**Kick-off: electric spray drone for large fields**

Our dealers' customers, mostly contract sprayers, want an unmanned electric aircraft that sprays crops where a tractor can't go. We will build 100 a year. It is a premium product: lift, safety and quick repair come before price, but tooling must suit that volume.

**Work**
- Carry 151 L of spray, with a take-off mass of 299 kg at most.
- Deliver at least 20 L/min, over a swath of about 15 m at 14 m/s.
- Spray a full tank on one charge, with 30 % of the charge left.
- Run at 89 V, to suit the dealers' chargers, on 41 kW of shaft power in loaded hover.
- Accept a 50 mm filling nozzle.

**Safety and strength**
- Land under control after losing one motor or one battery.
- Take 1,900 N of lift at any arm, and a 2 g landing at full mass.
- Refuse to arm unless it is properly set up for flight.

**Handling**
- Pack down onto a trailer bed of 2.5 x 2.1 m, no higher than 1.5 m.
- One person prepares it for flight or road without tools, with no hand force above 200 N.
- No battery heavier than 25 kg, changed between flights.
- Dealers replace crash-damaged parts with hand tools.

**Environment**
- Sun, dust, rain, spray chemicals and daily washing. Electrical parts must survive all of these.

**Making**
We have machining, sheet-metal and assembly shops, and the usual outside suppliers for plastics, rubber, castings, composites, printed parts, wiring, electronics, heat treatment and coatings.

---

**What the brief sets**

At 299 kg with 151 L aboard, the empty aircraft with batteries may weigh 148 kg. Hover needs 2,930 N. A 2 g landing puts 299 × 9.81 × 2 / 4 = 1,470 N on each of four feet.

**Lift and folding**

1. **Eight rotors in four coaxial pairs.** Four single rotors can't lose a motor and stay level. Eight separate arms can, but 1,854 mm propellers in a ring need about 5 m across their axes, and eight hinges. Pairs need 3.32 m and four hinges. The price is that each lower rotor works in the upper one's wash.

2. **1,854 mm propellers.** Each pair lifts 733 N in hover. Treated as one disc of 2.7 m², four pairs need 31 kW of ideal power. Propellers of 1.3 m would need 44 kW, already over the 41 kW budget. The tips of neighbouring pairs pass 496 mm apart.

3. **Direct-drive motors.** At an estimated 1,400 rpm, 41 kW over eight shafts is 35 N m each. The motor is rated at 35 N m and peaks at 75, so loaded hover uses all its continuous rating. A reducer would add eight gearboxes. Each shaft runs in two 6005 bearings with 52 mm between them, and a nut lets the bell come off for a bearing change.

4. **Arms that fold round the body.** Folded downward, an arm reaches 815 mm from hinge to rotor axis plus 100 mm of pod: 915 mm, from an axis 910 mm above the ground. So the arms swing level, two across nose and tail (135°) and two along the sides (122°). The blades fold back along them.

5. **Carbon arm tubes, 80 x 3 mm.** At the root, 1,900 N × 1.03 m = 1.96 kN m. Over a section modulus of 13,470 mm³ that is 145 MPa. Aluminium tubes of this size would add about 4 kg. The outer ply is glass, so that carbon doesn't touch the aluminium sockets.

6. **An over-centre lock that reports itself.** A threaded collar can be left half tight. Here a lever pulls a roller behind a hook, to 1.3° past its dead point. A screw sets the preload, estimated at 7 kN. At 140 mm from the fold pin that resists 980 N m of swing. Shutting takes an estimated 27 N m, or 164 N at the lever's tip. A sprung catch holds the lever, and a switch sees only a catch that is home. A ball-lock pin holds the folded arm.

**Frame, undercarriage and tank**

7. **Two plates with beams and roots between them.** A welded frame would be hard to repair at a dealer's. Lift compresses the 3 mm deck and stretches the 1.5 mm belly plate, both 7075, 110 mm apart. Roots and pod brackets clamp their tubes, so an arm comes off with hand tools.

8. **Two hoops carry tank and landing loads.** Each foot stands 133 mm outboard of an upright. At 1,470 N the 45.6 x 2 mm cross tube sees 195 N m, or 68 MPa. Bent aluminium legs brace the hoops sideways. Each is pushed over the cross tube's end and held by one M6 bolt, crosswise through its foot; glued, a bent leg would take the cross tube, its tees and the other leg with it. With the load at the foot's outer end, 55 mm from the bolt, the tube sees 81 N m there, or 28 MPa, and the bolt's holes lie at mid-height, where this bending hardly strains the wall. At the upright, 188 mm from that load, the tube sees 276 N m, or 97 MPa.

9. **One rotomoulded HDPE tank.** It resists the chemicals, and its tool suits 100 a year. The V floor drains to a sump, and side pockets stiffen the 4 mm wall and break the slosh. Four load pins in rubber bushes weigh the contents. The boom hangs on the uprights, clear of the tank, so it doesn't disturb the reading.

10. **Two pumps, two large nozzles.** Each pump gives 13 L/min at 4 bar, and each nozzle passes 12 L/min at 3 bar. The nozzles sit 1,730 mm apart and about 670 mm from the front rotor axes, inside the discs' 927 mm radius, so the downwash carries the spray. A 19 mm hose joins pumps and boom, and a shut-off valve lets the strainer be opened with liquid in the tank.

**Electrical supply**

11. **Two 38 Ah packs in parallel.** One pack of this energy would weigh 37 kg; each of these weighs 18.5 kg. Hover draws an estimated 530 A. One pack gives 700 A for 30 s, which should let it land from spraying height. Outside the packs, no switch stands on the way to the motors that a board fault could open.

12. **Closed power tray, sealed boards.** Each pack has its own 70 mm² leads to two copper bus plates. Four keyed plugs feed eight pairs of 16 mm² leads through the arms: 530 / 8 = 66 A each. Bell mouths guide the harness across the hinges, and its slack lies in the frame. Board leads plug in from outside the cases.

**Making**

- 7075 hinge halves, levers, propeller hubs and clamp plates: milled. Their loads and pockets justify it, and no tool has to be paid off.
- Roots, pod brackets, beams and tank clamps: sawn from extruded sections, then bored or drilled. The sections carry the ribs and screw flanges.
- Deck, belly plate, tray, bulkheads and lids: laser-cut, and bent where needed.
- Canopy and fairings: vacuum-formed ASA with leaning sides.
- Pod covers and vents: injection-moulded, 400 of each a year, with draft so that they leave the mould.
- Board cases and liquid manifolds: sintered PA12. The manifolds are dipped in epoxy to close their pores.
- Shafts, pins and rollers: turned, then ground where they run or seat.
- Bought: motor kits, controllers, blades, carbon tubes, packs, pumps, valves, sensors, antennas and connectors.

**Assembly and service**

1. Fit converters, beams, roots and stub tubes to the belly plate.
2. Add bulkheads, power tray and hub case, then close the frame with the deck.
3. Build the front hoop, slide in the fitted-out tank, add the rear hoop and load pins, and bolt the whole undercarriage on.
4. Hang the boom and fit the hose.
5. Build motors and pods on the arm tubes, then pin and plug in the arms.
6. Fit fairings, packs and canopy, and last the propellers, shimmed on the bench.

Packs slide out sideways with the arms spread; folded side arms block them. The canopy comes off with four screws and passes over the short antennas.

**Check against the brief**

The model that follows has none of the changes called for below. Its release waits for the weight, the detachable boom pipes, the blade clips, the struts' glass ply, and the sums and tests still open.

| Target | Verdict |
|---|---|
| 151 L within 299 kg | Missed. The estimate is 170 kg empty plus 4.5 kg of cables, so 299 kg leaves about 125 L. The tank holds 151 L, but must not be filled with it until 26.5 kg comes out of frame, arms, pods and undercarriage, to be worked out piece by piece. The load pins forbid arming above 299 kg in all, less their own error, which until then leaves under 124 kg of spray |
| 20 L/min | Met: 24 L/min at 3 bar |
| 15 m swath at 14 m/s | To be tested |
| 30 % charge left | To be tested; estimated use is 42 of 76 Ah |
| 89 V | Met: 24 cells in series × 3.7 V = 89 V |
| 41 kW in hover | To be tested; ideal power is 31 kW, and at 41 kW the motors have no continuous torque to spare |
| 50 mm filling nozzle | Met: the basket is 81 mm wide inside at its narrowest |
| Loss of a motor or pack | To be tested. With one motor lost, its partner lifts the pair's 733 N alone, at about 2 × 35 = 70 N m of its 75 N m peak; how long motor and controller bear that has to be worked out. One pack gives 700 A for 30 s. Switching off either pack also opens the other, which a fault must not do in flight: a pack obeys the other's switch only once its own current has stayed under 20 A for 5 s, against 265 A in hover |
| 1,900 N at an arm | Not shown yet. The tube's plain wall sees 145 MPa, but the edge of the hole for the lock switch's lead, 0.9 m from the rotor axis, about 3 × 104 = 310 MPa. The lay-up must be worked out for that; hinge and clamps to be tested |
| 2 g landing | Cross tube 68 MPa, or 97 MPa with the load at the foot's outer end; twice that if only two feet take the landing. The tube's lay-up has to be worked out for this; joints to be tested |
| No arming unless set up | Missed until a blade clip left on forbids arming too; the rest is to be tested. Arm locks and pack latches have switches that forbid arming until their pins are home. A latch pin that misses its hole stops on the pack's side, 4 mm in instead of 11, and its switch closes only in the last 2 mm. A pin also springs home in an empty bay, and a pack over 1 V from the bus stays open, so arming waits as well until both packs report on CAN that they have closed onto the bus plates |
| 2.5 x 2.1 x 1.5 m | Met: about 2.2 x 1.88 x 1.32 m |
| No tools, 200 N | To be tested; estimated 164 N at the lock lever, and 18.5 × 9.81 = 181 N to lift a pack. The push that seats a pack on its plug and buffers has to be worked out |
| Battery under 25 kg | Met: 18.5 kg |
| Hand-tool repair | Met for arms, pods, propellers, legs and feet: a leg comes off with its cross bolt and the two screws under the arm root, and its foot then slides off. Missed for single boom pipes. Bonded pieces change together: a tube with its hinge half, a cross tube with its tees, the boom pipes with their manifold and ends. Boom pipes must be clamped in sealed sockets, as bolts through them would leak. Clamp and seal have to be worked out for the 570 N with which 5 bar, where the pumps' relief valves open, pushes a 38 mm pipe out |
| Weather and washing | Missed at the struts: their carbon bears on aluminium spigots and needs a glass ply inside, which isn't in the model yet. The rest is to be tested |
| Cost | Not costed |

Other weak spots: the rotors have no brake, so the blades must be clipped to the arms for the road, with clips that are still to be designed, as is a way to forbid arming while one is left on. The lower pair that folds across the nose needs one that holds it 15° off its arm, clear of the tank. The full tank's floor sags, by an estimated 7 mm, so the sump slides on its spigot. The strainer hangs only about 60 mm above the ground, which matters in stubble.

design.py (build123d, millimetres) builds the pieces and their assembly, and ends with product, the parts list, where each made piece names the folder of its shop programs. Its other words: bodies: what moves as one, the first standing still; joins: how the copies of a body hold; joints: a tree, each at 0 in the pose drawn; stops: copies that meet at the end of a range; cables: drawn only; order: each copy with the way it comes from, and how far; show: about six seconds of the product at work; yearly: how many are made in a year; spec: the ratings, loads, sizes and flows of such a product; drives: what moves each axis; tools: tool points with their payload; balances: it walks, flies, swims or balances. Part 1 of 6:

FILE: design.py
"""Coaxial eight-rotor crop-spraying drone with a 151 L tank. The nose points to -y."""

import functools
import math

from build123d import *


UP = (Align.CENTER, Align.CENTER, Align.MIN)
DOWN = (Align.CENTER, Align.CENTER, Align.MAX)
PITCH = {3: 0.5, 4: 0.7, 5: 0.8, 6: 1, 8: 1.25, 10: 1.5, 12: 1.75}
CLEAR = {3: 3.4, 4: 4.5, 5: 5.5, 6: 6.6, 8: 9, 12: 13}


def sin(a):
    return math.sin(math.radians(a))


def cos(a):
    return math.cos(math.radians(a))


def tan(a):
    return math.tan(math.radians(a))


def mirrored(x, y):
    """A place at each corner: front right, front left, rear left, rear right."""
    return [(x, -y), (-x, -y), (-x, y), (x, y)]


# ---------------------------------------------------------------- layout
ROTOR_XY = 1175  # rotor axes from the middle, both ways
ARM_Z, ARM_ANGLE = 910, 36
CORNERS = ("front right", "front left", "rear left", "rear right")
PROP_ANGLES = (-63, 66, 52, -52)
END_FOLD, SIDE_FOLD, LEVER_OPEN, BLADE_FOLD = 135, 122, 30, 91  # two arms fold across nose and tail, two along the sides
FOLDS, BLADES_ASIDE = (END_FOLD, SIDE_FOLD) * 2, 15  # the lower blades at the nose are laid clear of the tank

# Stations along an arm: x runs outward and is 0 on the rotor axis.
TUBE_D, TUBE_WALL, SOCKET_D = 80, 3, 80.4  # 80 x 3 carbon tube, bonded into its hinge half; its outer ply is glass, so that no carbon touches the sockets
EXTRUDED_BORE, SOCKET_LEAD_IN = 78, 0.8  # root and bracket clamp their tubes; they are bored out from this, which leaves a shoulder
TUBE_END, HINGE_X, ROOT_X = 40, -815, -1030
SOCKET_FLOOR, STUB_IN_ROOT, CABLE_BORE, CLAMP_WALL = 5, 140, 66, 3.5
DOWEL_TOP = 56  # nylon M8 set screws clock each tube in its hinge half through a hole in its wall

# ---------------------------------------------------------------- motor: z runs outward from the pod bracket's face
MOTOR_Z, MOTOR_D = 112, 190
PLATE_D, PLATE_H, PLATE_HUB_D, PLATE_SPOKE_H, RIM_NOTCHES, RIM_NOTCH_W = 186, 16, 78, 12, 24, 12
PLATE_BOSS_D, PLATE_WEB_H = 112, 4  # beyond their screws the spokes carry only the rim
MOTOR_BOLT_R, MOTOR_BOLT_ANGLE = 48, 30  # the key reaches them between the cap's vanes and the stator's spokes
MOTOR_BOLTS = mirrored(MOTOR_BOLT_R * cos(MOTOR_BOLT_ANGLE), MOTOR_BOLT_R * sin(MOTOR_BOLT_ANGLE))
BOND, SHAFT_PRESS = 0.05, 0.07  # play of the seats that are bonded with retaining compound; interference of the shaft in the cap
TOWER_PILOT_D, TOWER_FLANGE_D, TOWER_FLANGE_H, TOWER_SEAT_D, TOWER_H = 54, 70, 4, 62, 80
SHAFT_D, SHAFT_SEAT_D, BEARING_D, BEARING_H = 25, 24.975, 47, 12  # 6005-2RS C4; the shaft slides through both, and a nut clamps them
BEARING_SHRINK, TOWER_LAND, TOWER_ROOM_D = 0.045, (42, 3), 50  # the outer rings are shrunk in with retaining compound: they stay tight to 100 deg C, and lose 0.018 of their play
SHAFT_TIP, SHAFT_PITCH, SHAFT_RELIEF, SHAFT_NUT, SPACER = -5, 1.5, (22.8, 3, 5.5), (30, 7), (25.2, 29)  # M25 x 1.5
BEARING_Z = (4, TOWER_H - BEARING_H)
STATOR_BORE, STATOR_D, STATOR_Z, STATOR_H, STATOR_SLOTS, MAGNETS, AIR_GAP = 56, 176, 39, 30, 36, 42, 0.7
CAN_Z, CAN_TOP, CAN_BORE, CAN_LINES = 18, 90, 187, (23, 83.5)
CAP_Z, CAP_TOP, CAP_NOTCH_Z, CAP_HUB_D = 84, 101, 92, 64
VANES, VANE_T, FAN_COVER_T = 6, 4, 0.8  # under their cover the cap's vanes are a radial fan, which blows out through the rim's notches
WINDOW_D = 180  # inside the rims of plate and cap
SHAFT_HEAD_D, SHAFT_HEAD_H, SHAFT_BORE = 32, 4, 19

# ---------------------------------------------------------------- propeller
PIVOT_R, PIVOT_D, PIVOT_L = 50, 12, 30  # the shoulder of an ISO 7379 screw
HUB_H, HUB_END_R, HUB_MID_R, HUB_POST, HUB_GAP, HUB_BORE = 19, 25, 31, 24.9, 22.6, 26
HUB_HOLLOW_D, HUB_FLOOR, HUB_POCKET = 36, 7, (16.5, 11, 13)  # a pocket runs round the far side of each pivot: radius, width, depth
HUB_BOLTS = mirrored(15, 18)
CLAMP_H, CLAMP_SEAT, CLAMP_EDGE = 10, 4.5, 4  # top plate, what is left of it under the screw heads, its edge radius
HUB_Z = CAP_TOP + FAN_COVER_T
CLAMP_Z = HUB_Z + HUB_H + HUB_GAP
PIVOT_SEAT = PIVOT_L - HUB_GAP - CLAMP_SEAT  # how deep the shoulder sits in the hub
SPRING_D, SPRING_T, SPRING_FREE, SPRING_RECESS = 25, 0.7, 1.6, 0.9  # DIN 2093 C 25, pressed to 1 mm: 570 N on each blade
BLADE_ROOT_W, BLADE_ROOT_T, BLADE_BUSH_D, BLADE_EDGE = 49, 20, 16, 1
BLADE_WASHER_D, BLADE_WASHER_T = 48, 1  # the root's flapping moment goes into hub and plate through the washers' rims
BLADE_SHIM_T = 0.5  # picked for each blade from 0.1 to 0.9 in steps of 0.05, so that 0.1 mm of play is left under the plate
BLADE_Z = HUB_Z + HUB_H + BLADE_WASHER_T + BLADE_ROOT_T / 2
BLADE = [  # station from the pivot, chord, thickness, twist, offset ahead, rise, squareness; 73 x 21 inch
    (30, 48.4, 19, 0, 0, 0, 1), (75, 62, 18, 8, -3, 0, 0.6), (130, 104, 16, 19, -10, -2, 0.2), (200, 136, 15, 19, -16, -4, 0),
    (300, 134, 13, 14, -15, -5, 0), (420, 118, 11, 10, -11, -5, 0), (550, 98, 8.5, 8, -8, -5, 0), (680, 78, 6.5, 6.5, -6, -7, 0),
    (790, 60, 4.8, 6, -6, -9, 0), (850, 46, 3.5, 5.5, -8, -11, 0), (877, 24, 2, 5.5, -13, -13, 0)]

# ---------------------------------------------------------------- pod
BRACKET_L, BRACKET_WALL_Y, BRACKET_FLANGE_T, BRACKET_RIB = 112, 45, (6, 4), (13, 12)
BRACKET_EARS, BRACKET_PINCH, BRACKET_WINDOWS, BRACKET_WINDOW_D = (20, 56), [(-26, 49), (26, 49)], mirrored(26, 46), 36  # the key reaches the pinch screws through the windows
ESC_SIZE, ESC_SCREWS = (100, 26, 140), [(30, 78), (-30, -78)]
ESC_PLUG_L, ESC_SIGNALS, ESC_PHASES, ESC_PHASE_Y = 16, (-24, 40), (-12, 0, 12), 21  # its keyed sockets
POD_D, POD_WALL = 200, 2
POD_SCREWS, POD_WELL_D = [(38, 93), (38, -93)], 13.5
POD_BOX, POD_NECK, POD_BAND = (110, 125, 12), (105, 113, 12.3), (113, 128, 12.5)  # width, height, chamfer
POD_BOX_X, POD_BAND_X, POD_SPIGOT = (-113, -226), (-112, -131), 8
POD_SHIELD, POD_RELIEF = [(14, -99), (14, 48), (28, 72), (44, 88), (66, 99), (110, 99), (110, -99)], 1.5
POD_FIN, POD_FIN_PEAK = [(8, 42), (21, 42), (34, 70), (50, 88), (67, 95), (67, 99), (24, 99)], (12, 50)  # how far it stands out, and at what height
POD_BEAD, POD_PLATE, POD_PLATE_Z, POD_RIBS, POD_RIB_Z = (53, 59), (58, 24), -28, (-34, -20, -6), (-95, -52)
LAMP_AT, LAMP_HOLE, LAMP_D, LAMP_EAR, LAMP_FLANGE, BEZEL = (-29, 102, 11), 12, 26, 25, (29, 1.5), (34, 4)
POD_TIE, POD_TIE_L = (-121.5, 47), 100  # a spacer and two screws draw the covers together in their band
VENT_L, VENT_BORE = 120, 86
VENT_SECTIONS = [(0, 110, 118, 13.6), (-88, 108, 116, 13.2), (-90, 105, 113, 13), (-114, 104, 112, 13), (-VENT_L, 98, 106, 12)]
VENT_PANEL = [(0, 44, 120.4), (-84, 40, 118.4)]  # raised on top and underneath
LOUVRE_X, LOUVRE_L, LOUVRES, LOUVRE_PITCH, LOUVRE_GAP = -42, 58, 8, 10, 5
LOUVRE_FRAME = (LOUVRE_L + 12, LOUVRES * LOUVRE_PITCH + 7)

# ---------------------------------------------------------------- arm hinge: origin on the arm's axis where the halves meet
HINGE_SECTION, COLLAR_SECTION = (94, 120, 27), (128, 142, 36)
HINGE_BODY_L, HINGE_COLLAR_L, HINGE_FIXED_L, HINGE_FILLET = 45, 45, 70, 6.5
FOLD_PIN, FOLD_PIN_D, KNUCKLE_R, KNUCKLE_Z, LUG_Z = (0, -68), 16, 17, 38, 39.1
FOLD_PIN_GRIP, FOLD_PIN_GROOVE, FOLD_PIN_BORE = HINGE_SECTION[1] + 0.1, 15.2, 9
HINGE_SKIN, HINGE_HOLLOW, COLLAR_SKIN = 3, {"fixed": 52, "moving": 30}, 2.5  # both halves are hollowed above and below the socket
LEVER_PIN, LEVER_PIN_D, LEVER_Z, EAR_Z = (28, 72), 10, 21, (21.3, 35)
ROLLER_AT, ROLLER_D, ROLLER_PIN_D, HOOK_Z, LEVER_SLOT_Z, LEVER_SLOT_FLOOR = (-27, 72), 16, 8, 8, 9, 81
LEVER_SLOT, LEVER_HOLLOW, PIN_PRESS = (-12, 52, 4.5), 32, 0.04  # place, length and corner radius; its widening between the pins; interference of both pins
# The shut lever's roller rests just past its dead point on the hardened crown of a screw in the hook. The screw sets the lock's preload.
LOCK_SCREW_Y, LOCK_CROWN_R, LOCK_HEAD_H, LOCK_SCREW_L, HOOK_T = ROLLER_AT[1] + 0.5, 25, 6, 18, 12  # M8 x 1
ROLLER_RIM_D, ROLLER_HOLLOW_R, ROLLER_BORE, ROLLER_BUSH_L = 17, LOCK_CROWN_R + 2, 10, 15  # its tread is hollowed to lie on the crown, and it runs on an ISO 3547 bush
# The catch stands in the lever and springs up into an ear of the fixed half. The lock switch looks down the same hole, and sees only a pin that is home.
CATCH_AT, CATCH_EAR, CATCH_Z, CATCH_TRAVEL, CATCH_HOLE, LEVER_NOTCH = (-58, 65), (-46, 80.5), (0, 20), 6, 7, (-72, -42, -1)
LOCK_SWITCH_Z, LOCK_SWITCH_L, LOCK_LEAD = 5.8, 30, (36, 52)  # its face, its length, and where its lead passes the hinge
RAMP_L, RAMP_H, RAMP_ANGLE, LEVER_BACK_Y = 10, 5.7, 30, 53  # the ear pushes the catch back as the lever shuts
STOW_AT, STOW_PIN_D, STOW_PLAY, STOW_PULL = (34, -68), 10, (0.1, 0.2), 110  # a ball-lock pin goes through both lugs, and through the horn when the arm is folded
HORN_R, HORN_GAP, HORN_Z, HORN_REACH = 10, 22, 30, 36  # the horn's two cheeks take the pin, its nose stops the arm
GUIDE_THROAT, GUIDE_THROAT_Z, GUIDE_R, GUIDE_L, GUIDE_WALL = 46, 20, 28, 26, 2  # bell mouths for the sleeved harness; the arm's plug passes them
DOWEL_X = {"fixed": -61, "moving": 38}

# ---------------------------------------------------------------- frame
FRAME_H, DECK_T, BELLY_T = 110, 3, 1.5  # in flight the deck is in compression, the belly plate in tension
FLOOR_Z, ROOF_Z = ARM_Z - FRAME_H / 2, ARM_Z + FRAME_H / 2
BELLY_Z, DECK_TOP = FLOOR_Z - BELLY_T, ROOF_Z + DECK_T
ROOT_L, ROOT_W, ROOT_FLANGE = 150, 104, 10
ROOT_BOLTS = [(x, y) for x in (-15, -135) for y in (-42, 42)]
ROOT_DECK_BOLTS, ROOT_KEEL_BOLT, ROOT_LOCK = ROOT_BOLTS + [(x, y) for x in (-55, -95) for y in (-42, 42)], (-15, 0), (-45, 0)  # the lock screw reaches into the stub's wall
ROOT_NECKS, ROOT_RIB, ROOT_PINCH, ROOT_PINCH_Z, ROOT_NOTCH = (40, 56), 3, (-35, -75), 49, (10.5, 42, 3.2)  # the notches (width, floor, corner) hold the pinch bolts' nuts; left and right share the piece
ROOT_PINS, ROOT_PIN_D, ROOT_PIN_L = [(-36, 42), (-108, -42)], 6, 10  # they set each arm's angle on the belly plate
ROOT_COLLAR_D, ROOT_COLLAR_L, ROOT_COLLAR_GRIP = 108, 75, 78  # the lip is stretched over the tube
NOSE_Y, NOSE_T, NOSE_PLAN = 618, 2, [(172, 0), (200, 28), (200, 80)]  # x, and how far behind the nose
BEAM_W, BEAM_FLANGE, SIDE_BEAM_X, SIDE_BEAM_L, CROSS_BEAM_L = 14, 8, 400, 1030, 330
CROSS_BEAM_SCREWS, SIDE_BEAM_SCREWS, DECK_STITCHES = (-150, -60, 60, 150), (-455, 455), (-338, -111, 0, 111, 338)
BEAM_HOLE_D, BEAM_HOLE_PITCH = 64, 80  # in the beams' webs
DECK_PLAN = [(318, 622), (385, 530), (412, 515), (412, 215), (561, 187), (561, 143), (412, 125)]  # its outriggers carry the canopy's lugs
DECK_WINDOW = [(340, 50), (340, 330), (150, 537), (-150, 537), (-340, 330), (-340, 50)]  # one of the pair
DECK_RIB, DECK_RIB_WALL, DECK_RIB_L, DECK_RIB_Y = 20, 1, 760, 38  # square tubes under the avionics
BELLY_PLAN = [(318, 622), (385, 530), (446, 524), (446, 476), (402, 460)]
BELLY_WINDOW, BELLY_WINDOW_X = (150, 190), 285  # they drain the frame on each side of the power tray

# ---------------------------------------------------------------- canopy and side fairings
CANOPY_WALL, CANOPY_GAP, CANOPY_CORNER_ANGLE, CANOPY_FLANK_ANGLE = 2, 0.3, 58, 16
CANOPY = [  # height over the deck; distance of nose, corner, flank and side
    (-10, 619, 656, 593, 559, 120), (44, 604, 640, 584, 551, 120), (74, 530, 580, 550, 522, 118), (101, 450, 520, 510, 485, 115),
    (122, 390, 458, 460, 441, 110), (125, 385, 453, 455, 436, 108), (128, 381, 449, 451, 432, 106), (130, 376, 444, 446, 427, 104), (146, 295, 345, 356, 345, 90),
    (156, 228, 263, 273, 265, 75), (158, 222, 257, 267, 259, 73), (161, 217, 252, 262, 254, 71), (163, 210, 245, 255, 247, 69),
    (169, 135, 156, 162, 158, 45), (173, 55, 63, 66, 64, 18)]
CANOPY_CREASES, CANOPY_SHOULDER_R, CANOPY_EDGE = (0, 1, 3, 4, 7, 9, 12, 14), 20, 12
CANOPY_LEDGE, LEDGE_SLOPES, LEDGE_EDGE = [(318, 452, 79), (470, 462, 33)], (6, 55), 5  # a crease runs from each antenna to the corner of its arch; the slopes ahead of and behind it
SCOOP_BEAD, SCOOP_BEAD_R = [(163, 578, -18), (178, 543, 50)], 7  # on each flank of the scoop
ANTENNAS, ANTENNA_Z, ANTENNA_D, ANTENNA_H = mirrored(298, 430), 102, 68, 111
POST_D, POST_H, POST_OUTLET = 20, CANOPY_GAP + ANTENNA_Z, 60
ANTENNA_HOLE = ANTENNA_D + 4  # the canopy lifts off over the short antennas
CANOPY_SCREW_Y, CANOPY_SCREW_Z, CANOPY_LUG, CANOPY_LUG_SCREWS = 165, 16, (13, 32, 26), [(-7, -10), (-7, 10)]
MAST_AT, MAST_D, MAST_H = (330, 100, 159), 42, 195
CANOPY_HOLES = [((x, y, ANTENNA_Z), ANTENNA_HOLE) for x, y in ANTENNAS] + [(MAST_AT, CLEAR[12])]
SKIRT_LEAN = math.degrees(math.atan2(CANOPY[0][4] - CANOPY[1][4], CANOPY[1][0] - CANOPY[0][0]))
MAST_MOUND, ANTENNA_MOUND, ANTENNA_DIMPLE = (62, -28), (88, -44), (78, 35)  # flat, and slope of its flank
SCOOP, SCOOP_SPLAY, SCOOP_RUN = [(-14, 535, 148), (130, 462, 180)], 55, 180  # height, back wall, half width
ARCH_X, ARCH_Y, ARCH_W, ARCH_H, ARCH_R, ARCH_DEPTH = 365, 440, 160, 30, 28, 200
FAIRING_X, FAIRING_DEPTH, FAIRING_WALL = 495, 60, 1.7
FAIRING_SECTION = [(-228, -20), (0, -20), (-7, FAIRING_DEPTH), (-135, FAIRING_DEPTH), (-185, 35)]
FAIRING_PLAN, FAIRING_NOTCH = [(300, -20), (255, 70)], -106
FAIRING_SCREWS = [(224, -65), (-224, -65)]

# ---------------------------------------------------------------- battery bays and electronics
BAY_Y, BAY_T, BAY_R, BAY_FLANGE = 207, 1.5, 2, 28
PACK_X, PACK_Z, PACK_SIZE, PLUG_Z = 230, 645, (200, 409, 200), 790
PACK_NOSE, PACK_RUNNER_Y, PACK_HEADROOM, RAIL_END = (17, 10), 120, 1, 480  # the nose finds the bay; rails and runners keep the pack level
PACK_SIDE_RUNNERS, PACK_SIDE_PLAY = (25, 183), 0.5  # fore and aft the bulkheads hold the pack by these
PACK_PLUG, PLUG_PLAY, PLUG_OVERTRAVEL = (50, 100, 36), 2, 4  # the plug hangs free in its socket, whose contacts float
PACK_POLE_Y, PACK_BLADE, SOCKET_H = 22, (20, 4, 34), 36
BAY_SCREW_X, BAY_BOLT_XS = SIDE_BEAM_X - BEAM_W / 2, range(-300, 301, 100)
PACK_LOCK, PACK_LOCK_HOLE, LATCH_TRAVEL, LATCH_STUDS, LATCH_SWITCH = (330, 700), 9, 11, (-17, 17), (10, 16, 22)
LATCH_SLACK, BUFFER_Y, BUFFER_SIZE = 3, 165, (35, 15)  # the pin drops anywhere within the slack; buffers then press the pack out against it
BAY_WINDOW, BAY_WINDOW_AT = (46, 62), (198, 772)
BAY_SCREW_Y = BAY_Y + 10
TRAY_X, TRAY_Z, TRAY_SCREWS = 165, 745, [(149, 812)]
TRAY_FLANGE, TRAY_GAP, TRAY_GASKET_T, STANDOFF_D = 20, 2.5, 4, 7.1  # standoffs in its flanges stop the tray when its gasket is squeezed by 37 %
TRAY_LID_X, TRAY_LID_YS, DRAINS, DRAIN_HOLE = TRAY_X + 12, (-170, -85, 85, 170), [(0, -180), (0, 180)], 10
TIE_RODS, TIE_ROD_D = [(178, 720), (214, 680)], 10  # they keep the two bulkheads from spreading
SOCKET_WINDOW, SOCKET_SCREWS = (100, 36), (-65, 65)
LUG_YS, TRAY_LAP = (PACK_POLE_Y, -36, -7), 0.1  # lugs for the near pack on both bus plates, for the far one on plus and on minus; sealant in the tray's laps
BUS_X, BUS_SIZE, BUS_POST_H, BUS_POSTS, BUS_FEED_YS = 45, (24, 298, 6), 30, (-110, 110), (58, 44)
ARM_SOCKET_YS, ARM_SOCKET_D, ARM_SOCKET_HOLE, ARM_PLUG = (-138, -82, 82, 138), 36, 42, (42, 44)
BELLY_GLANDS = [(115, -70), (-115, -70), (-95, 70), (-125, 70)]  # ahead the packs' CAN leads, behind each converter's minus
FUSES_AT, FUSES_SIZE, FUSES_SCREWS, FUSE_STUDS, FUSE_STUD_D = (105, 85), (76, 42, 30), (-28, 28), (-10, 10), 10  # its studs reach down into the tray
HUB_AT, HUB_BOX, HUB_BOARD = (0, -300), (160, 106), (150, 90, 1.6)
CONVERTER_AT, CONVERTER_SIZE, CONVERTER_SCREWS = (0, 300), (150, 100, 34), (-65, 65)
BACKUP_AT, BACKUP_SIZE, BACKUP_SCREWS = (-135, 290), (84, 60, 26), (-32, 32)
DECK_UNITS = {"Radar": ((0, 0), 35), "Flight controller": ((-150, 0), 40), "Radio": ((112, 0), 30)}  # place, screws each side
DAMPERS, DAMPER_HOLE, DAMPER_H, CARRIER_T = mirrored(45, 60), 8, 12, 1.5  # the flight controller floats on them at 13 Hz, a quarter of the blades' beat
BELLY_UNITS = {"Height radar": ((-315, -340), 25), "Lidar": ((0, -585), 25)}
WHIPS = [(x, -420) for x in (BEAM_W / 2 - SIDE_BEAM_X, SIDE_BEAM_X - BEAM_W / 2)]
HARNESS_HOLE, HARNESS_HOLE_D, SENSOR_HOLE_D = (120, 400), 25, 16
# Each board hangs under its lid on its own sockets, and every lead plugs in from outside.
SOCKET_SEAT_H, POWER_PLUGS = 14, ("Supply", "Backup", "Right pump", "Left pump")
CONNECTORS = {"Signal": (14, 10, 0.75, 9, 13, 8, 10.5, 32), "Power": (20, 16, 1.5, 12, 19, 12, 15, 45)}  # M8 and M12: flange, neck, its pitch and height, nut, coupling, plug and its length
HUB_PLUGS = {"front left lock": (-52, -34), "Height radar": (-26, -34), "Lidar": (0, -34), "Radio": (26, -34), "front right lock": (52, -34),
             "rear left lock": (-64, -11), "rear right lock": (64, -11), "Left pack": (-64, 12), "Right pack": (64, 12),
             "Backup": (-50, 34), "Flight controller": (-24, 34), "Radar": (0, 34), "Tank": (24, 34), "Supply": (50, 34)}
TANK_PLUGS = {**{f"{corner} load pin": (-39 + 26 * k, 22) for k, corner in enumerate(CORNERS)}, "Hub": (-56, 0), "Supply": (56, 0),
              "Right pump": (-39, -22), "Flow meter": (-13, -22), "Level probe": (13, -22), "Left pump": (39, -22)}

# ---------------------------------------------------------------- undercarriage
HOOP_Y, FOOT_D, FOOT_L, FOOT_X, FOOT_WELL_D = 500, 64, 110, 379, 16  # head and nut of the leg's bolt lie in the foot's wells
SKID_Z = FOOT_D / 2
LEG_D, LEG_WALL, LEG_START, LEG_BEND_X, LEG_R, LEG_LEAN, LEG_L = 50, 2, 315, 500, 100, 16, 440
LEG_FOOT = (LEG_BEND_X + LEG_R * cos(LEG_LEAN), SKID_Z + LEG_R + LEG_R * sin(LEG_LEAN))  # where the straight part begins
SLEEVE_D, SLEEVE_AT, SLEEVE_ENDS, LEG_GRIP = 84, 142, (-52, 82), 48.5  # feet and sleeves are stretched on
SLEEVE_GROOVES, KNEE_PAD, SOCKET_EAR, SOCKET_SEAL = (-40, 0, 70), (30, 20), (3, 16, 62), (52, 5)
KNEE_D, KNEE_SOCKET, KNEE_COLLAR, KNEE_SPIGOT = 58, 70, (62, 60, 20), 45
STRUT, STRUT_WALL, STRUT_L = (60, 40), 2, 226
SPIGOT = (STRUT[0] - 2 * STRUT_WALL - 0.4, STRUT[1] - 2 * STRUT_WALL - 0.4)
STRUT_AT, STRUT_BOLTS, KNEE_BOLT = LEG_L + KNEE_COLLAR[2], (22, 204), -30
SHOE_X, SHOE_T, SHOE_SCREWS, SHOE_BORE = (275, 444), 11, (285, 317), 30
CROSS_D, CROSS_L, UPRIGHT_D, UPRIGHT_L, LEG_TUBE_WALL = 45.6, 860, 40, 770, 2
UPRIGHT_S = (ROTOR_XY - HOOP_Y) / sin(ARM_ANGLE)  # each upright stands under its arm root
UPRIGHT_X, UPRIGHT_Z = ROTOR_XY - UPRIGHT_S * cos(ARM_ANGLE), SKID_Z + CROSS_D / 2
TEE_L, TEE_H, TEE_RUN_D, TEE_BRANCH_D, TEE_BOLT = 116, 92, 53, 47, 76
SOCKET_OD, SOCKET_L, SOCKET_BOLT_Z = 48, 75, (-20, -41)
SOCKET_FLANGE_T, SOCKET_FLANGE_EDGE = 7, 13
CLAMP_L, CLAMP_R, CLAMP_BOLT_X, CLAMP_EAR, CLAMP_SLIT = 60, 25, 34, 20, 3

# ---------------------------------------------------------------- tank and spray kit
TANK_X, TANK_WALL, TANK_NOSE_Z, TANK_REAR_Y = 218, 4, 441, 520
SUMP_Y, SUMP_Z, SUMP_D, OUTLET_D = -290, 268, 56, 32
TANK_BLOCKS = [  # half outline from the front, outline from the side, edge radius: body, nose, spine, wings, stiffening ridge, keel with the sump
    ([(165, 295), (TANK_X, 340), (TANK_X, 630), (180, 672)],
     [(-600, 450), (-530, 450), (-390, 280), (TANK_REAR_Y, 280), (TANK_REAR_Y, 615), (-240, 648), (-300, 690), (-600, 690)], 22),
    ([(208, TANK_NOSE_Z), (208, 673)], [(-840, 400), (-480, 400), (-480, 700), (-760, 700), (-840, 610)], 42),
    ([(122, 540), (122, 714)], [(-620, 500), (-130, 500), (-300, 730), (-590, 730)], 16),
    ([(100, 340), (290, 340), (402, 450), (402, 522), (366, 566)], [(100, 352), (330, 380), (330, 620), (100, 620)], 20),
    ([(80, 560), (40, 680)], [(-120, 540), (470, 540), (440, 634), (-90, 658)], 10),
    ([(SUMP_D / 2, SUMP_Z), (68, 330)], [(-375, 340), (-345, SUMP_Z), (-240, SUMP_Z), (90, 280), (120, 340)], 10)]
BILGE_Z, BILGE_FALL, BILGE_FLANK = 340, 7, 20  # the floor is a V, which carries the liquid as a skin and drains it to the keel
BAFFLES, BAFFLE_POCKET = [(-190, 495), (0, 490)], ((150, 200), 90, 25, 16)  # size, depth, draft, edge: pockets in both sides stiffen the walls and break the slosh
TANK_EDGE, TANK_BLEND, NECK_TILT, NECK_CONE = 10, 8, 10, (22, 74)  # the neck's cone runs out in a V on the nose
NECK = Location((0, -738, 720), (NECK_TILT, 0, 0))
NECK_D, NECK_H, NECK_SEAT_D, NECK_PITCH, MOUTH_D, FILLER_D, FILLER_H, SEAL_BORE = 160, 30, 178, 6, 105, 182, 31, 132
BREATHER_D = 8  # lets in as much air as the pumps take out
NECK_SEAT = NECK * Pos(0, 0, -NECK_H)
PIN_Y, PIN_Z, PIN_D, PIN_DEPTH, PIN_END_R = 455, 510, 25, 40, 4
PIN_BUSH_D, PIN_FLANGE, PIN_DRAFT = 44, (62, 6), 3  # rubber bushes
PIN_POCKET = (PIN_DEPTH + 4, PIN_DRAFT, 6)  # as deep as wide; the rear pair run out at the back, so that the tank is free to shrink and to grow
PUMP_Z, PUMP_D, PUMP_X, PUMP_OUTLET, SUCTION_D, DELIVERY_D = 226, 92, 42, -31, 24, 16
PUMP_EAR_R, PUMP_EAR_TILT, PUMP_EAR_T, PUMP_FLANGE_T, SPIGOT_L, O_RING_CORD, O_RING_X = 54, 25, 6, 4, 14, 2.5, -7
PUMP_EARS = [(k * PUMP_EAR_R * cos(PUMP_EAR_TILT), -k * PUMP_EAR_R * sin(PUMP_EAR_TILT)) for k in (1, -1)]
CHAMBER_D, CHAMBER_R, SWASH = 32, 23, 2.5  # three diaphragms with a stroke of 2 mm: 4.8 cm3 a turn
PRINT_PLAY = 0.4  # in the sintered sockets
G_HALF, G_THREE_QUARTER, PROBE_THREAD = (20.955, 1.814, 19), (26.441, 1.814, 24.5), (12, 1, 11)  # ISO 228 and M12 x 1: diameter, pitch, core
G_ONE = (33.249, 2.309, 30.3)
BOSS_H = 11  # blind bosses, spin-welded to the tank's skin
HANGER_T, HANGER_W, HANGER_Z, HANGER_SCREWS = 3, 70, 380, (-22, 22)
BOOM_Y, BOOM_Z, BOOM_RISE, BOOM_D, BOOM_WALL = -585, 368, 6, 38, 1
BOOM_FROM, BOOM_TO, BOOM_END, BOOM_STEM = 105, 635, 870, 42
STAY_L, STAY_W, STAY_RISE, CLIP_L, CLIP_R, CLIP_LUG = 20, 16, 36, 24, 23, 16  # a stay and a clip tie the boom to each front upright
MANIFOLD_GAP, MANIFOLD_LEG_X, TEE_AT = 10, 30, 88  # the boom hangs clear of the tank, so that the load pins weigh all of it
STRAINER_Y, STRAINER_INLET_Z, NOZZLE_FORK, NOZZLE_ANGLE, NOZZLE_BRANCH = 88, -62, -128, 52, 42
HOSE_D, HOSE_BORE, HOSE_TILT = 26, 19, 32.5  # the outlet points at the strainer, so that the hose makes one bend of R 270
VALVE_L, VALVE_AT, VALVE_BORE, VALVE_BALL_D = 46, 16, 12, 22
TANK_HUB_Z, TANK_HUB, TANK_BOARD = 512, (140, 72), (130, 60, 1.6)
CASE_H, CASE_WALL, CASE_EAR, LID_T, GASKET_T, GLAND_HOLE = 21, 2.5, 12, 3, 3, 12.7  # both boards' sealed cases; PG7 glands
LID_Z = CASE_H + 0.65 * GASKET_T  # the lid stops on the case's ears when the gasket is squeezed by 35 %
BOARD_TOP = LID_Z - SOCKET_SEAT_H
TANK_HUB_EARS, HUB_EARS = [[k * (size[0] / 2 + CASE_EAR) for k in (-1, 1)] for size in (TANK_HUB, HUB_BOX)]
TANK_NUTS = ([((k * TANK_X, SUMP_Y + y, HANGER_Z), (k, 0, 0)) for k in (1, -1) for y in HANGER_SCREWS]
             + [((x, TANK_REAR_Y, TANK_HUB_Z), (0, 1, 0)) for x in TANK_HUB_EARS])

# ---------------------------------------------------------------- frames
ARMS = [Location((x, y, ARM_Z), (0, 0, a)) for (x, y), a in zip(mirrored(ROTOR_XY, ROTOR_XY), (-ARM_ANGLE, 180 + ARM_ANGLE, 180 - ARM_ANGLE, ARM_ANGLE))]
ROOTS = [arm * Pos(ROOT_X, 0, 0) for arm in ARMS]
HINGES = [arm * Pos(HINGE_X, 0, 0) for arm in ARMS]
POD_SIDES = [arm * Rot(turn, 0, 0) for arm in ARMS for turn in (0, 180)]
MOTORS = [side * Pos(0, 0, MOTOR_Z) for side in POD_SIDES]  # upper, lower at each corner
PROPS = [Location((x, y, ARM_Z), (0, 0, a)) * Rot(turn, 0, 0) * Pos(0, 0, MOTOR_Z) for (x, y), a in zip(mirrored(ROTOR_XY, ROTOR_XY), PROP_ANGLES) for turn in (0, 180)]
PIVOTS = [prop * Rot(0, 0, a) * Pos(PIVOT_R, 0, 0) for prop in PROPS for a in (0, 180)]
BLADES = [pivot * Pos(0, 0, BLADE_Z) * Rot(180 * (k // 2 % 2), 0, 0) for k, pivot in enumerate(PIVOTS)]
SENSE = [1 if (m // 2 + m) % 2 == 0 else -1 for m in range(8)]  # +1 turns anticlockwise seen from above
HOOPS = [Location((0, y, 0), (0, 0, 0 if x > 0 else 180)) for x, y in mirrored(1, HOOP_Y)]  # x outward
LEGS = [hoop * Location((LEG_FOOT[0], 0, LEG_FOOT[1]), (0, -LEG_LEAN, 0)) for hoop in HOOPS]
CLAMPS = [Location((x, y, PIN_Z), turn) for (x, y), turn in zip(mirrored(UPRIGHT_X, HOOP_Y), ((0, 0, 0), (0, 180, 0), (0, 0, 180), (180, 0, 0)))]
BOOM_ROOT = Pos(0, BOOM_Y, BOOM_Z)
BOOM_SIDES = [Rot(0, 0, a) * Rot(0, -BOOM_RISE, 0) for a in (0, 180)]
BOOMS = [BOOM_ROOT * side for side in BOOM_SIDES]
NOZZLES = [boom * Pos(BOOM_END, 0, 0) * Rot(0, BOOM_RISE, 0) * Pos(0, 0, -BOOM_STEM) for boom in BOOMS]
CLIPS = [boom * Pos((UPRIGHT_X + STAY_RISE * sin(BOOM_RISE)) / cos(BOOM_RISE), 0, 0) for boom in BOOMS]
STAY_Z = (CLIPS[0] * Pos(0, 0, STAY_RISE)).position.Z
STAYS = [Location((k * UPRIGHT_X, -HOOP_Y, STAY_Z), (0, 90 - 90 * k, 0)) for k in (1, -1)]
STRAINER = BOOMS[1] * Pos(TEE_AT, STRAINER_Y, 0)
PUMP_ROOT = Pos(0, SUMP_Y, PUMP_Z)
PUMPS = [PUMP_ROOT * Rot(0, a, 0) * Pos(PUMP_X, 0, 0) for a in (0, 180)]
ENDS = [Rot(0, 0, a) for a in (0, 180)]  # front and rear, or right and left


# ---------------------------------------------------------------- modelling aids
def facing(at, way):
    """A place whose z points that way."""
    return Plane(at, z_dir=way).location


def rounded(points, radius, plane=Plane.XY):
    face = Face(Wire.make_polygon(points))
    return plane * face.fillet_2d(radius, face.vertices())


def octagon(w, h, c, inset=0.0, crown=0.0):
    """Corners of a chamfered rectangle; with a crown, top and bottom fall away from their middles as draft."""
    x, y, c = w / 2 - inset, h / 2 - inset, c - 0.586 * inset
    half = [(x - c, crown - y), (x, c - y), (x, y - c), (x - c, y - crown)] + ([(0, y)] if crown else [])
    return half + [(-u, -v) for u, v in half]


def turned(profile):
    """A solid of revolution about z from its (diameter, z) outline."""
    with BuildPart() as part:
        with BuildSketch(Plane.XZ):
            Polygon(*[(d / 2, z) for d, z in profile], align=None)
        revolve(axis=Axis.Z)
    return part.part


def tap(d, depth):
    """A blind tapped hole at the current locations: the thread, and the tap drill's hole beyond it."""
    Cylinder(d / 2, depth, align=DOWN, mode=Mode.SUBTRACT)
    Cylinder(round(d - PITCH[d], 1) / 2, depth + 2.5 * PITCH[d], align=DOWN, mode=Mode.SUBTRACT)


def mouth(d, size=0.5):
    """A lead-in chamfer on a bore at the current locations."""
    Cone(d / 2, d / 2 + size, size, align=DOWN, mode=Mode.SUBTRACT)


def tube_socket(depth, d=SOCKET_D):
    """A bored socket for an arm tube at the current locations."""
    Cylinder(d / 2, depth, align=DOWN, mode=Mode.SUBTRACT)
    mouth(d, SOCKET_LEAD_IN)


def near(vertices, *points, within=0.5):
    return [v for v in vertices if any(math.hypot(v.X - x, v.Y - y) < within for x, y in points)]


def inside_corners(sketch):
    """The sharp concave corners of a sketch's outline."""
    face = sketch.face()
    ring = [(0.3 * cos(a), 0.3 * sin(a), 0) for a in range(5, 360, 15)]
    return [v for v in face.outer_wire().vertices() if sum(face.is_inside(Vector(v) + step) for step in ring) > 13]


# ---------------------------------------------------------------- canopy, fairings, tank, blades
def canopy_plan(z, nose, corner, flank, side, radius):
    """The canopy's outline at one height: twelve sides, each at its distance from the middle, with round corners."""
    sides = [(-90, nose), (-CANOPY_CORNER_ANGLE, corner), (-CANOPY_FLANK_ANGLE, flank), (0, side)]
    quarter = []
    for (a, p), (b, q) in zip(sides, sides[1:]):
        quarter.append(((p * sin(b) - q * sin(a)) / sin(b - a), (q * cos(a) - p * cos(b)) / sin(b - a)))
    half = quarter + [(x, -y) for x, y in reversed(quarter)]
    return rounded(half + [(-x, -y) for x, y in half], radius, Plane.XY.offset(z))


def canopy_rows(rows, wall):
    """The same rows a wall further in, square to the surface."""
    inner = []
    for k, row in enumerate(rows):
        bands = [rows[n:n + 2] for n in (max(k - 1, 0), min(k, len(rows) - 2))]
        slopes = [[math.degrees(math.atan2(high[0] - low[0], low[n] - high[n])) for low, high in bands] for n in range(1, 5)]  # below and above the row, on each side
        drop = wall * sum(cos((a + b) / 2) / cos((a - b) / 2) for a, b in slopes) / 4
        insets = [sum(sin(s) * (wall - drop * cos(s)) for s in pair) / sum(sin(s) ** 2 for s in pair) for pair in slopes]
        inner.append((row[0] - drop, *(v - i for v, i in zip(row[1:5], insets)), row[5] - sum(insets) / 4))
    return inner


def canopy_seat(d, slope, wall):
    """A flat on z = 0 with a rounded flank: a mound if the slope is negative, else a dimple."""
    high, d = math.copysign(50, slope), d + 2 * wall * tan(slope / 2)
    with BuildPart() as seat:
        add(turned([(0, -wall), (d, -wall), (d + 2 * high / tan(slope), high - wall), (0, high - wall)]))
        fillet(seat.edges().filter_by(GeomType.CIRCLE).sort_by(SortBy.RADIUS)[0], CANOPY_EDGE + math.copysign(wall, slope))
    return seat.part


def canopy_ledge(sx, sy, wall):
    """The room of the crease at one corner."""
    (start, end), (floor, back) = [Vector(sx * x, -y, z) for x, y, z in CANOPY_LEDGE], LEDGE_SLOPES
    with BuildPart() as ledge:
        with BuildSketch(Plane(start, x_dir=(end - start).cross(Vector(0, 0, sx)), z_dir=sx * (start - end))) as vee:
            Polygon((0, 0), (90, -90 * tan(floor)), (90, 60), (-60 / tan(back), 60), align=None)
            fillet(near(vee.vertices(), (0, 0)), 8)
            if wall:
                offset(amount=wall)
        extrude(amount=-1.4 * sx * (end - start).length)
    return ledge.part if sy < 0 else ledge.part.mirror(Plane.XZ)


def scoop_bead(sx, wall):
    start, end = [Vector(sx * x, -y, z) for x, y, z in SCOOP_BEAD]
    with BuildPart() as bead:
        with Locations(facing(start, end - start) * Pos(0, 0, 14)):
            Cylinder(SCOOP_BEAD_R - wall, (end - start).length - 14 - wall, align=UP)
        fillet(bead.edges().filter_by(GeomType.CIRCLE).sort_by(Axis.Z)[-1], SCOOP_BEAD_R - wall - 0.5)
    return bead.part


@functools.cache
def canopy_body(wall=0.0):
    """The canopy as a solid; with a wall, the room inside it."""
    with BuildPart() as body:
        plans = [canopy_plan(*row) for row in canopy_rows(CANOPY, wall)]
        for low, high in zip(CANOPY_CREASES, CANOPY_CREASES[1:]):  # skirt, shoulder, and the crown in two steps
            loft(plans[low:high + 1])
        fillet(body.edges().filter_by(lambda edge: all(abs(v.Z - plans[1].center().Z) < 0.01 for v in edge.vertices())), CANOPY_SHOULDER_R - wall)
        scoop = []
        for z, back, half in SCOOP:
            y, x = -back + 1.1 * wall, half + 0.7 * wall
            scoop.append(rounded([(-x - SCOOP_SPLAY, y - SCOOP_RUN), (x + SCOOP_SPLAY, y - SCOOP_RUN), (x, y), (-x, y)], 14 + wall, Plane.XY.offset(z)))
        loft(scoop, mode=Mode.SUBTRACT)
        fillet(body.edges(Select.NEW).filter_by_position(Axis.Z, 0, CANOPY[-1][0]), CANOPY_EDGE - wall)
        add([scoop_bead(sx, wall) for sx in (1, -1)])
        add([canopy_ledge(sx, sy, wall) for sx, sy in mirrored(1, 1)], mode=Mode.SUBTRACT)
        fillet(body.edges(Select.NEW), LEDGE_EDGE - wall)
        add(canopy_seat(*MAST_MOUND, wall).moved(Pos(MAST_AT)))
        for x, y in ANTENNAS:  # each seat is half raised and half sunk
            add(canopy_seat(*ANTENNA_MOUND, wall).moved(Pos(x, y, ANTENNA_Z + 1)))
            add(canopy_seat(*ANTENNA_DIMPLE, wall).moved(Pos(x, y, ANTENNA_Z)), mode=Mode.SUBTRACT)
    return body.part


def skirt_x(z):
    return CANOPY[0][4] - (z - CANOPY[0][0]) * tan(SKIRT_LEAN)


SKIRT_OUT = Vector(cos(SKIRT_LEAN), 0, sin(SKIRT_LEAN))
CANOPY_SIDES = [end * Pos(0, y, 0) for end in ENDS for y in (-CANOPY_SCREW_Y, CANOPY_SCREW_Y)]
CANOPY_SCREWS = [side * facing((skirt_x(CANOPY_SCREW_Z), 0, CANOPY_SCREW_Z), SKIRT_OUT) for side in CANOPY_SIDES]
CANOPY_LUG_FOOT = Pos(skirt_x(-CANOPY_GAP) - (CANOPY_WALL + 0.05) / cos(SKIRT_LEAN), 0, -CANOPY_GAP)
CANOPY_LUG_HOLE = facing(Vector(skirt_x(CANOPY_SCREW_Z), 0, CANOPY_SCREW_Z) - SKIRT_OUT * (CANOPY_WALL + 0.05) - CANOPY_LUG_FOOT.position, SKIRT_OUT)


def make_canopy():
    with BuildPart() as canopy:
        add(canopy_body())
        add(canopy_body(CANOPY_WALL), mode=Mode.SUBTRACT)
        split(bisect_by=Plane.XY)
        for way in (Plane.XZ.offset(ARCH_Y), Plane.XZ.offset(-ARCH_Y - ARCH_DEPTH)):
            with BuildSketch(way):  # arches over the arm roots
                with Locations((ARCH_X, 0), (-ARCH_X, 0)):
                    RectangleRounded(ARCH_W, 2 * ARCH_H, ARCH_R)
            extrude(amount=ARCH_DEPTH, mode=Mode.SUBTRACT)
        for at, d in CANOPY_HOLES:
            with Locations(at):
                Cylinder(d / 2, 20, mode=Mode.SUBTRACT)
        with Locations(*CANOPY_SCREWS):
            Cylinder(CLEAR[5] / 2, 10, mode=Mode.SUBTRACT)
    return canopy.part


def make_canopy_lug():
    """Its leaning face stands on the origin."""
    w, length, h = CANOPY_LUG
    with BuildPart() as lug:
        with BuildSketch(Plane.XZ):
            Polygon((-w, 0), (0, 0), (-h * tan(SKIRT_LEAN), h), (-w, h), align=None)
        extrude(amount=length / 2, both=True)
        with Locations(CANOPY_LUG_HOLE):
            Cylinder(5 / 2, 2 * w, mode=Mode.SUBTRACT)
        with Locations(*[facing((x, y, 0), (0, 0, -1)) for x, y in CANOPY_LUG_SCREWS]):
            tap(4, 9)
    return lug.part


@functools.cache
def fairing_body(wall=0.0):
    """A blister that rises along z from its rim: x runs along the aircraft, y up."""
    with BuildPart() as body:
        with BuildSketch(Plane.YZ):
            Polygon(*FAIRING_SECTION, align=None)
            if wall:
                offset(amount=-wall, kind=Kind.INTERSECTION)
        extrude(amount=400, both=True)
        with BuildSketch(Plane.XZ):
            Polygon(*FAIRING_PLAN, *[(-x, z) for x, z in reversed(FAIRING_PLAN)], align=None)
            if wall:
                offset(amount=-wall, kind=Kind.INTERSECTION)
        extrude(amount=400, both=True, mode=Mode.INTERSECT)
        fillet(body.edges() - body.edges().group_by(Axis.Z)[0], 14 - wall)
    return body.part


def fairing_notch():  # the pack slides out through it
    return Pos(0, FAIRING_NOTCH - 100) * RectangleRounded(2 * BAY_Y + 8, 200, 12, mode=Mode.PRIVATE)


def make_fairing():
    with BuildPart() as fairing:
        add(fairing_body())
        add(fairing_body(FAIRING_WALL), mode=Mode.SUBTRACT)
        split(bisect_by=Plane.XY)
        with BuildSketch():
            add(fairing_notch())
            with Locations(*FAIRING_SCREWS):
                Circle(CLEAR[5] / 2)
        extrude(amount=FAIRING_DEPTH + 1, mode=Mode.SUBTRACT)
    return fairing.part


def tank_block(front, side, radius, bilge=False):
    """A rounded block from its half outline seen from the front (x, z) and its outline seen from the side (y, z)."""
    with BuildPart() as block:
        with BuildSketch(Plane.XZ):
            Polygon(*front, *[(-x, z) for x, z in reversed(front)], align=None)
        extrude(amount=1000, both=True)
        with BuildSketch(Plane.YZ):
            Polygon(*side, align=None)
        extrude(amount=500, both=True, mode=Mode.INTERSECT)
        if bilge:
            for k in (1, -1):
                split(bisect_by=Plane((0, TANK_REAR_Y, BILGE_Z), z_dir=(k * tan(BILGE_FLANK), -tan(BILGE_FALL), 1)))
        fillet(block.edges(), radius)
    return block.part


def tank_boss(d, flare, high, edge):
    """A cone that hangs from z = 0, with a round edge."""
    with BuildPart() as boss:
        Cone(d / 2 + flare, d / 2, high, align=DOWN)
        fillet(boss.edges().sort_by(Axis.Z)[-1], edge)
    return boss.part


def tank_pocket(y, z, size, depth, draft, edge, wall):
    """The room of a drafted core in the tank's right side; size is that at its mouth."""
    w, h = (v + 2 * wall / cos(draft) - 2 * (depth + wall) * tan(draft) for v in size)
    with BuildPart() as pocket:
        with BuildSketch(Plane.YZ.offset(TANK_X - depth - wall)):
            with Locations((y, z)):
                Circle(w / 2) if w == h else SlotOverall(max(w, h), min(w, h), rotation=90 * (h > w))
        extrude(amount=depth + wall + 2, taper=-draft)
        fillet(pocket.edges().group_by(Axis.X)[0], edge + wall)
    return pocket.part

@functools.cache
def tank_body(wall=0.0):
    """The tank as it leaves the mould, still closed; with a wall, what it holds: 151 L, and air above it."""
    def inset(shape, by):
        return shape.solid().offset_3d([], -by) if by else shape

    with BuildPart() as body:
        add(inset(tank_block(*TANK_BLOCKS[0], bilge=True), wall))
        for shape in [*[tank_block(*block) for block in TANK_BLOCKS[1:]], NECK_SEAT * tank_boss(NECK_SEAT_D + 16, *NECK_CONE, TANK_EDGE)]:
            add(inset(shape, wall))
            fillet(body.edges(Select.NEW), TANK_BLEND + wall)
        run_out = TANK_REAR_Y - PIN_Y + PIN_BUSH_D
        pins = [(-PIN_Y, PIN_Z, (PIN_BUSH_D, PIN_BUSH_D), *PIN_POCKET), (TANK_REAR_Y, PIN_Z, (2 * run_out, PIN_BUSH_D), *PIN_POCKET)]
        for sizes in [(*at, *BAFFLE_POCKET) for at in BAFFLES] + pins:
            pocket = tank_pocket(*sizes, wall)
            add([pocket, pocket.mirror(Plane.YZ)], mode=Mode.SUBTRACT)
            fillet(body.edges(Select.NEW), TANK_BLEND - wall)
    return body.part


def make_tank():
    with BuildPart() as tank:
        add(tank_body())
        add(tank_body(TANK_WALL), mode=Mode.SUBTRACT)
        with Locations(NECK_SEAT):
            Cylinder(MOUTH_D / 2, 20, mode=Mode.SUBTRACT)
        with Locations((0, SUMP_Y, SUMP_Z)):
            Cylinder(OUTLET_D / 2, 3 * TANK_WALL, mode=Mode.SUBTRACT)
    return tank.part


def blade_camber(row, y):
    """Height of the blade's mean line at one station."""
    x, chord, thick, twist, ahead, rise, square = row
    f = 0.5 - (y - ahead) / chord
    return rise + (y - ahead) * tan(twist) + (0.008 * twist + 0.06 * (1 - square)) * chord * (f * (1 - f) - 0.2)


def blade_skin(row):
    """Back and face of the blade at one station, each from the trailing to the leading edge (+y)."""
    x, chord, thick, twist, ahead, rise, square = row
    back, face = [], []
    for k in range(11):
        f = (1 + math.cos(k * math.pi / 10)) / 2  # share of the chord from the leading edge
        y = ahead + chord * (0.5 - f)
        foil, bar = 2.6 * math.sqrt(f) * (1 - f), (1 - (2 * f - 1) ** 6) ** 0.25
        half = (BLADE_EDGE + (thick - BLADE_EDGE) * (foil + square * (bar - foil))) / 2
        back.append((x, y, blade_camber(row, y) + half))
        face.append((x, y, blade_camber(row, y) - half))
    return back, face


def blade_curve(points):
    return Edge.make_spline([Vector(p) for p in points], parameters=list(range(len(points))))


@functools.cache
def make_blade_ccw():
    """Carbon skins over a foam core, with a solid root that lies between the clamp plates."""
    sections = []
    for row in BLADE:
        back, face = blade_skin(row)
        sections.append(Face(Wire([blade_curve(back), Edge.make_line(back[-1], face[-1]), blade_curve(face[::-1]), Edge.make_line(face[0], back[0])])))
    with BuildPart() as blade:
        loft(sections)
        with BuildSketch():
            Circle(BLADE_ROOT_W / 2)
            Rectangle(BLADE[0][0], BLADE_ROOT_W, align=(Align.MIN, Align.CENTER))
        extrude(amount=BLADE_ROOT_T / 2, both=True)
        Hole(BLADE_BUSH_D / 2)
    return blade.part


def make_blade_cw():
    with BuildPart() as blade:
        add(make_blade_ccw().mirror(Plane.XZ))
    return blade.part


# ---------------------------------------------------------------- motors and propeller clamps
def motor_plate_blank():
    step, seat = TOWER_FLANGE_H, TOWER_SEAT_D
    return turned([(TOWER_FLANGE_D + 0.4, 0), (PLATE_D - 1, 0), (PLATE_D, 0.5), (PLATE_D, PLATE_H - 0.5), (PLATE_D - 1, PLATE_H),
                   (seat, PLATE_H), (seat, step + 0.8), (seat + 1.6, step), (TOWER_FLANGE_D + 0.4, step)])


def spoked(hub_d, angles, width, sweep=0):
    """The windows between hub, spokes and rim."""
    with BuildSketch() as windows:
        Circle(WINDOW_D / 2)
        Circle(hub_d / 2, mode=Mode.SUBTRACT)
        for a in angles:
            with Locations(Rot(0, 0, a) * Pos(hub_d / 2 - 6, 0) * Rot(0, 0, sweep)):
                Rectangle(WINDOW_D / 2, width, align=(Align.MIN, Align.CENTER), mode=Mode.SUBTRACT)
        fillet(windows.vertices(), 6.5)
    return windows.sketch


def notch_rim(top, depth):
    with Locations((0, 0, top)):
        with PolarLocations(WINDOW_D / 2 + 3, RIM_NOTCHES, start_angle=180 / RIM_NOTCHES):
            Box(12, RIM_NOTCH_W, depth, align=DOWN, mode=Mode.SUBTRACT)


def make_motor_plate():
    with BuildPart() as plate:
        add(motor_plate_blank())
        add(turned([(PLATE_HUB_D - 1, PLATE_SPOKE_H), (PLATE_BOSS_D, PLATE_SPOKE_H), (PLATE_BOSS_D, PLATE_WEB_H), (WINDOW_D + 1, PLATE_WEB_H), (WINDOW_D + 1, PLATE_H), (PLATE_HUB_D - 1, PLATE_H)]), mode=Mode.SUBTRACT)
        notch_rim(PLATE_H, PLATE_H - PLATE_SPOKE_H)
        extrude(spoked(PLATE_HUB_D, [MOTOR_BOLT_ANGLE * k + a for k in (1, -1) for a in (0, 180)], 14), amount=PLATE_H, mode=Mode.SUBTRACT)
        with Locations(*MOTOR_BOLTS):
            Hole(CLEAR[6] / 2)
    return plate.part


def make_bearing_tower():
    seat, stator, bore, (land, shoulder) = TOWER_SEAT_D - BOND, STATOR_BORE - BOND, BEARING_D - BEARING_SHRINK, TOWER_LAND
    low, high = BEARING_Z[0] + BEARING_H, BEARING_Z[1]
    room = [(land, high - shoulder), (TOWER_ROOM_D, high - shoulder), (TOWER_ROOM_D, low + shoulder), (land, low + shoulder)]
    with BuildPart() as tower:
        add(turned([(BEARING_D + 1, -3), (TOWER_PILOT_D - 1, -3), (TOWER_PILOT_D, -2.5), (TOWER_PILOT_D, 0), (TOWER_FLANGE_D, 0), (TOWER_FLANGE_D, TOWER_FLANGE_H),
                    (seat, TOWER_FLANGE_H), (seat, PLATE_H + 1), (58, PLATE_H + 3), (58, STATOR_Z), (stator, STATOR_Z), (stator, TOWER_H - 2), (STATOR_BORE - 1.5, TOWER_H),
                    (BEARING_D + 1, TOWER_H), (bore, TOWER_H - 0.5), (bore, high), (land, high), *room, (land, low), (bore, low), (bore, -2.5)]))
    return tower.part


def make_rotor_shaft():
    d, top, (neck, low, high) = SHAFT_SEAT_D, CAP_TOP + SHAFT_HEAD_H, SHAFT_RELIEF
    with BuildPart() as shaft:
        add(turned([(SHAFT_BORE, SHAFT_TIP), (d - 2, SHAFT_TIP), (d, SHAFT_TIP + 1), (d, low), (neck, low), (neck, high), (d, high), (d, TOWER_H), (SHAFT_D + SHAFT_PRESS, TOWER_H + 1),
                    (SHAFT_D + SHAFT_PRESS, CAP_TOP), (SHAFT_HEAD_D, CAP_TOP), (SHAFT_HEAD_D, top - 0.8), (SHAFT_HEAD_D - 1.6, top), (SHAFT_BORE, top)]))
    return shaft.part


def make_bearing_spacer():
    """Between the inner rings. It is of the tower's metal, so that both grow alike."""
    (bore, d), low, high = SPACER, BEARING_Z[0] + BEARING_H, BEARING_Z[1]
    with BuildPart() as spacer:
        add(turned([(bore, low), (d, low), (d, high), (bore + 1, high), (bore, high - 0.5)]))
    return spacer.part


def make_rotor_can():
    lines = [p for z in CAN_LINES for p in ((MOTOR_D, z), (MOTOR_D - 1, z), (MOTOR_D - 1, z + 1.5), (MOTOR_D, z + 1.5))]
    with BuildPart() as can:
        add(turned([(CAN_BORE - 1.5, CAN_Z), (MOTOR_D, CAN_Z), *lines, (MOTOR_D, CAN_TOP), (CAN_BORE + 1, CAN_TOP), (CAN_BORE, CAN_TOP - 0.5),
                    (CAN_BORE, STATOR_Z - 1), (CAN_BORE - 1.5, STATOR_Z - 1)]))
    return can.part


def rotor_cap_blank():
    spigot = CAN_BORE - BOND
    return turned([(SHAFT_D, TOWER_H), (31, TOWER_H), (31, CAP_Z), (spigot - 1.6, CAP_Z), (spigot, CAP_Z + 0.8), (spigot, CAN_TOP), (MOTOR_D - 1, CAN_TOP),
                   (MOTOR_D - 1, CAP_TOP - 1), (MOTOR_D - 3, CAP_TOP), (SHAFT_D + 1.6, CAP_TOP), (SHAFT_D, CAP_TOP - 0.8)])


def make_rotor_cap():
    with BuildPart() as cap:
        add(rotor_cap_blank())
        notch_rim(CAP_TOP, CAP_TOP - CAP_NOTCH_Z)
        extrude(Pos(0, 0, CAP_Z) * spoked(CAP_HUB_D, [(k + 0.5) * 360 / VANES for k in range(VANES)], VANE_T), amount=CAP_TOP - CAP_Z, mode=Mode.SUBTRACT)
        with Locations(*HUB_BOLTS):
            Hole(6 / 2)
    return cap.part


def make_fan_cover():
    """Clamped under the propeller's hub, it closes the cap, so that the vanes draw their air through pod and stator."""
    with BuildPart() as cover:
        with BuildSketch():
            Circle(MOTOR_D / 2 - 2)
            Circle(SHAFT_HEAD_D / 2 + 0.15, mode=Mode.SUBTRACT)
            with Locations(*HUB_BOLTS):
                Circle(CLEAR[6] / 2, mode=Mode.SUBTRACT)
            with Locations((PIVOT_R, 0), (-PIVOT_R, 0)):  # room for the pivots' tips
                Circle(CLEAR[12] / 2, mode=Mode.SUBTRACT)
        extrude(amount=FAN_COVER_T)
    return cover.part


def belt(a, ra, b, rb):
    """The four-sided face between the common tangents of two circles."""
    way = math.degrees(math.atan2(b[1] - a[1], b[0] - a[0]))
    open_by = math.degrees(math.acos((ra - rb) / math.dist(a, b)))
    return Face(Wire.make_polygon([(c[0] + r * cos(way + k * open_by), c[1] + r * sin(way + k * open_by)) for c, r, k in ((a, ra, -1), (b, rb, -1), (b, rb, 1), (a, ra, 1))]))


def clamp_outline():
    with BuildSketch() as outline:
        Circle(HUB_MID_R)
        for x in (PIVOT_R, -PIVOT_R):
            with Locations((x, 0)):
                Circle(HUB_END_R)
            add(belt((0, 0), HUB_MID_R, (x, 0), HUB_END_R))
    return outline.sketch


def hub_pockets():
    r, w, depth = HUB_POCKET
    middle = Edge.make_three_point_arc((0, -r), (r, 0), (0, r))
    with BuildSketch() as pockets:
        with PolarLocations(PIVOT_R, 2):
            SlotArc(middle, w)
    return pockets.sketch


def make_propeller_hub():
    with BuildPart() as hub:
        extrude(clamp_outline(), amount=HUB_H + HUB_GAP)
        with Locations(*[(k * (HUB_POST + PIVOT_R), 0, HUB_H) for k in (1, -1)]):
            Box(2 * PIVOT_R, 3 * HUB_MID_R, HUB_GAP, align=UP, mode=Mode.SUBTRACT)
        Hole(HUB_BORE / 2)
        extrude(hub_pockets(), amount=HUB_POCKET[2], dir=(0, 0, 1), mode=Mode.SUBTRACT)
        with Locations((0, 0, HUB_FLOOR)):
            Cylinder(HUB_HOLLOW_D / 2, HUB_H + HUB_GAP, align=UP, mode=Mode.SUBTRACT)
        Cylinder(SHAFT_HEAD_D / 2 + 0.05, SHAFT_HEAD_H + 0.5, align=UP, mode=Mode.SUBTRACT)  # pilot on the shaft's head
        with Locations(*HUB_BOLTS):
            Hole(CLEAR[6] / 2)
        with Locations((PIVOT_R, 0, HUB_H), (-PIVOT_R, 0, HUB_H)):
            CounterBoreHole(10 / 2, PIVOT_D / 2, PIVOT_SEAT)
            mouth(PIVOT_D, 0.3)
        with Locations(Rot(180, 0, 0)):
            mouth(SHAFT_HEAD_D + 0.1)
    return hub.part


def make_clamp_plate():
    with BuildPart() as plate:
        extrude(clamp_outline(), amount=CLAMP_H)
        fillet(plate.edges().group_by(Axis.Z)[-1], CLAMP_EDGE)
        with Locations((0, 0, CLAMP_H)):
            with Locations(*HUB_BOLTS):
                CounterBoreHole(CLEAR[6] / 2, 11 / 2, CLAMP_H - CLAMP_SEAT)
            with Locations((PIVOT_R, 0), (-PIVOT_R, 0)):
                CounterBoreHole((PIVOT_D + 0.05) / 2, 19 / 2, CLAMP_H - CLAMP_SEAT)
            Hole(20 / 2)
        with Locations((PIVOT_R, 0), (-PIVOT_R, 0)):
            Cylinder(SPRING_D / 2 + 0.5, SPRING_RECESS, align=UP, mode=Mode.SUBTRACT)
    return plate.part
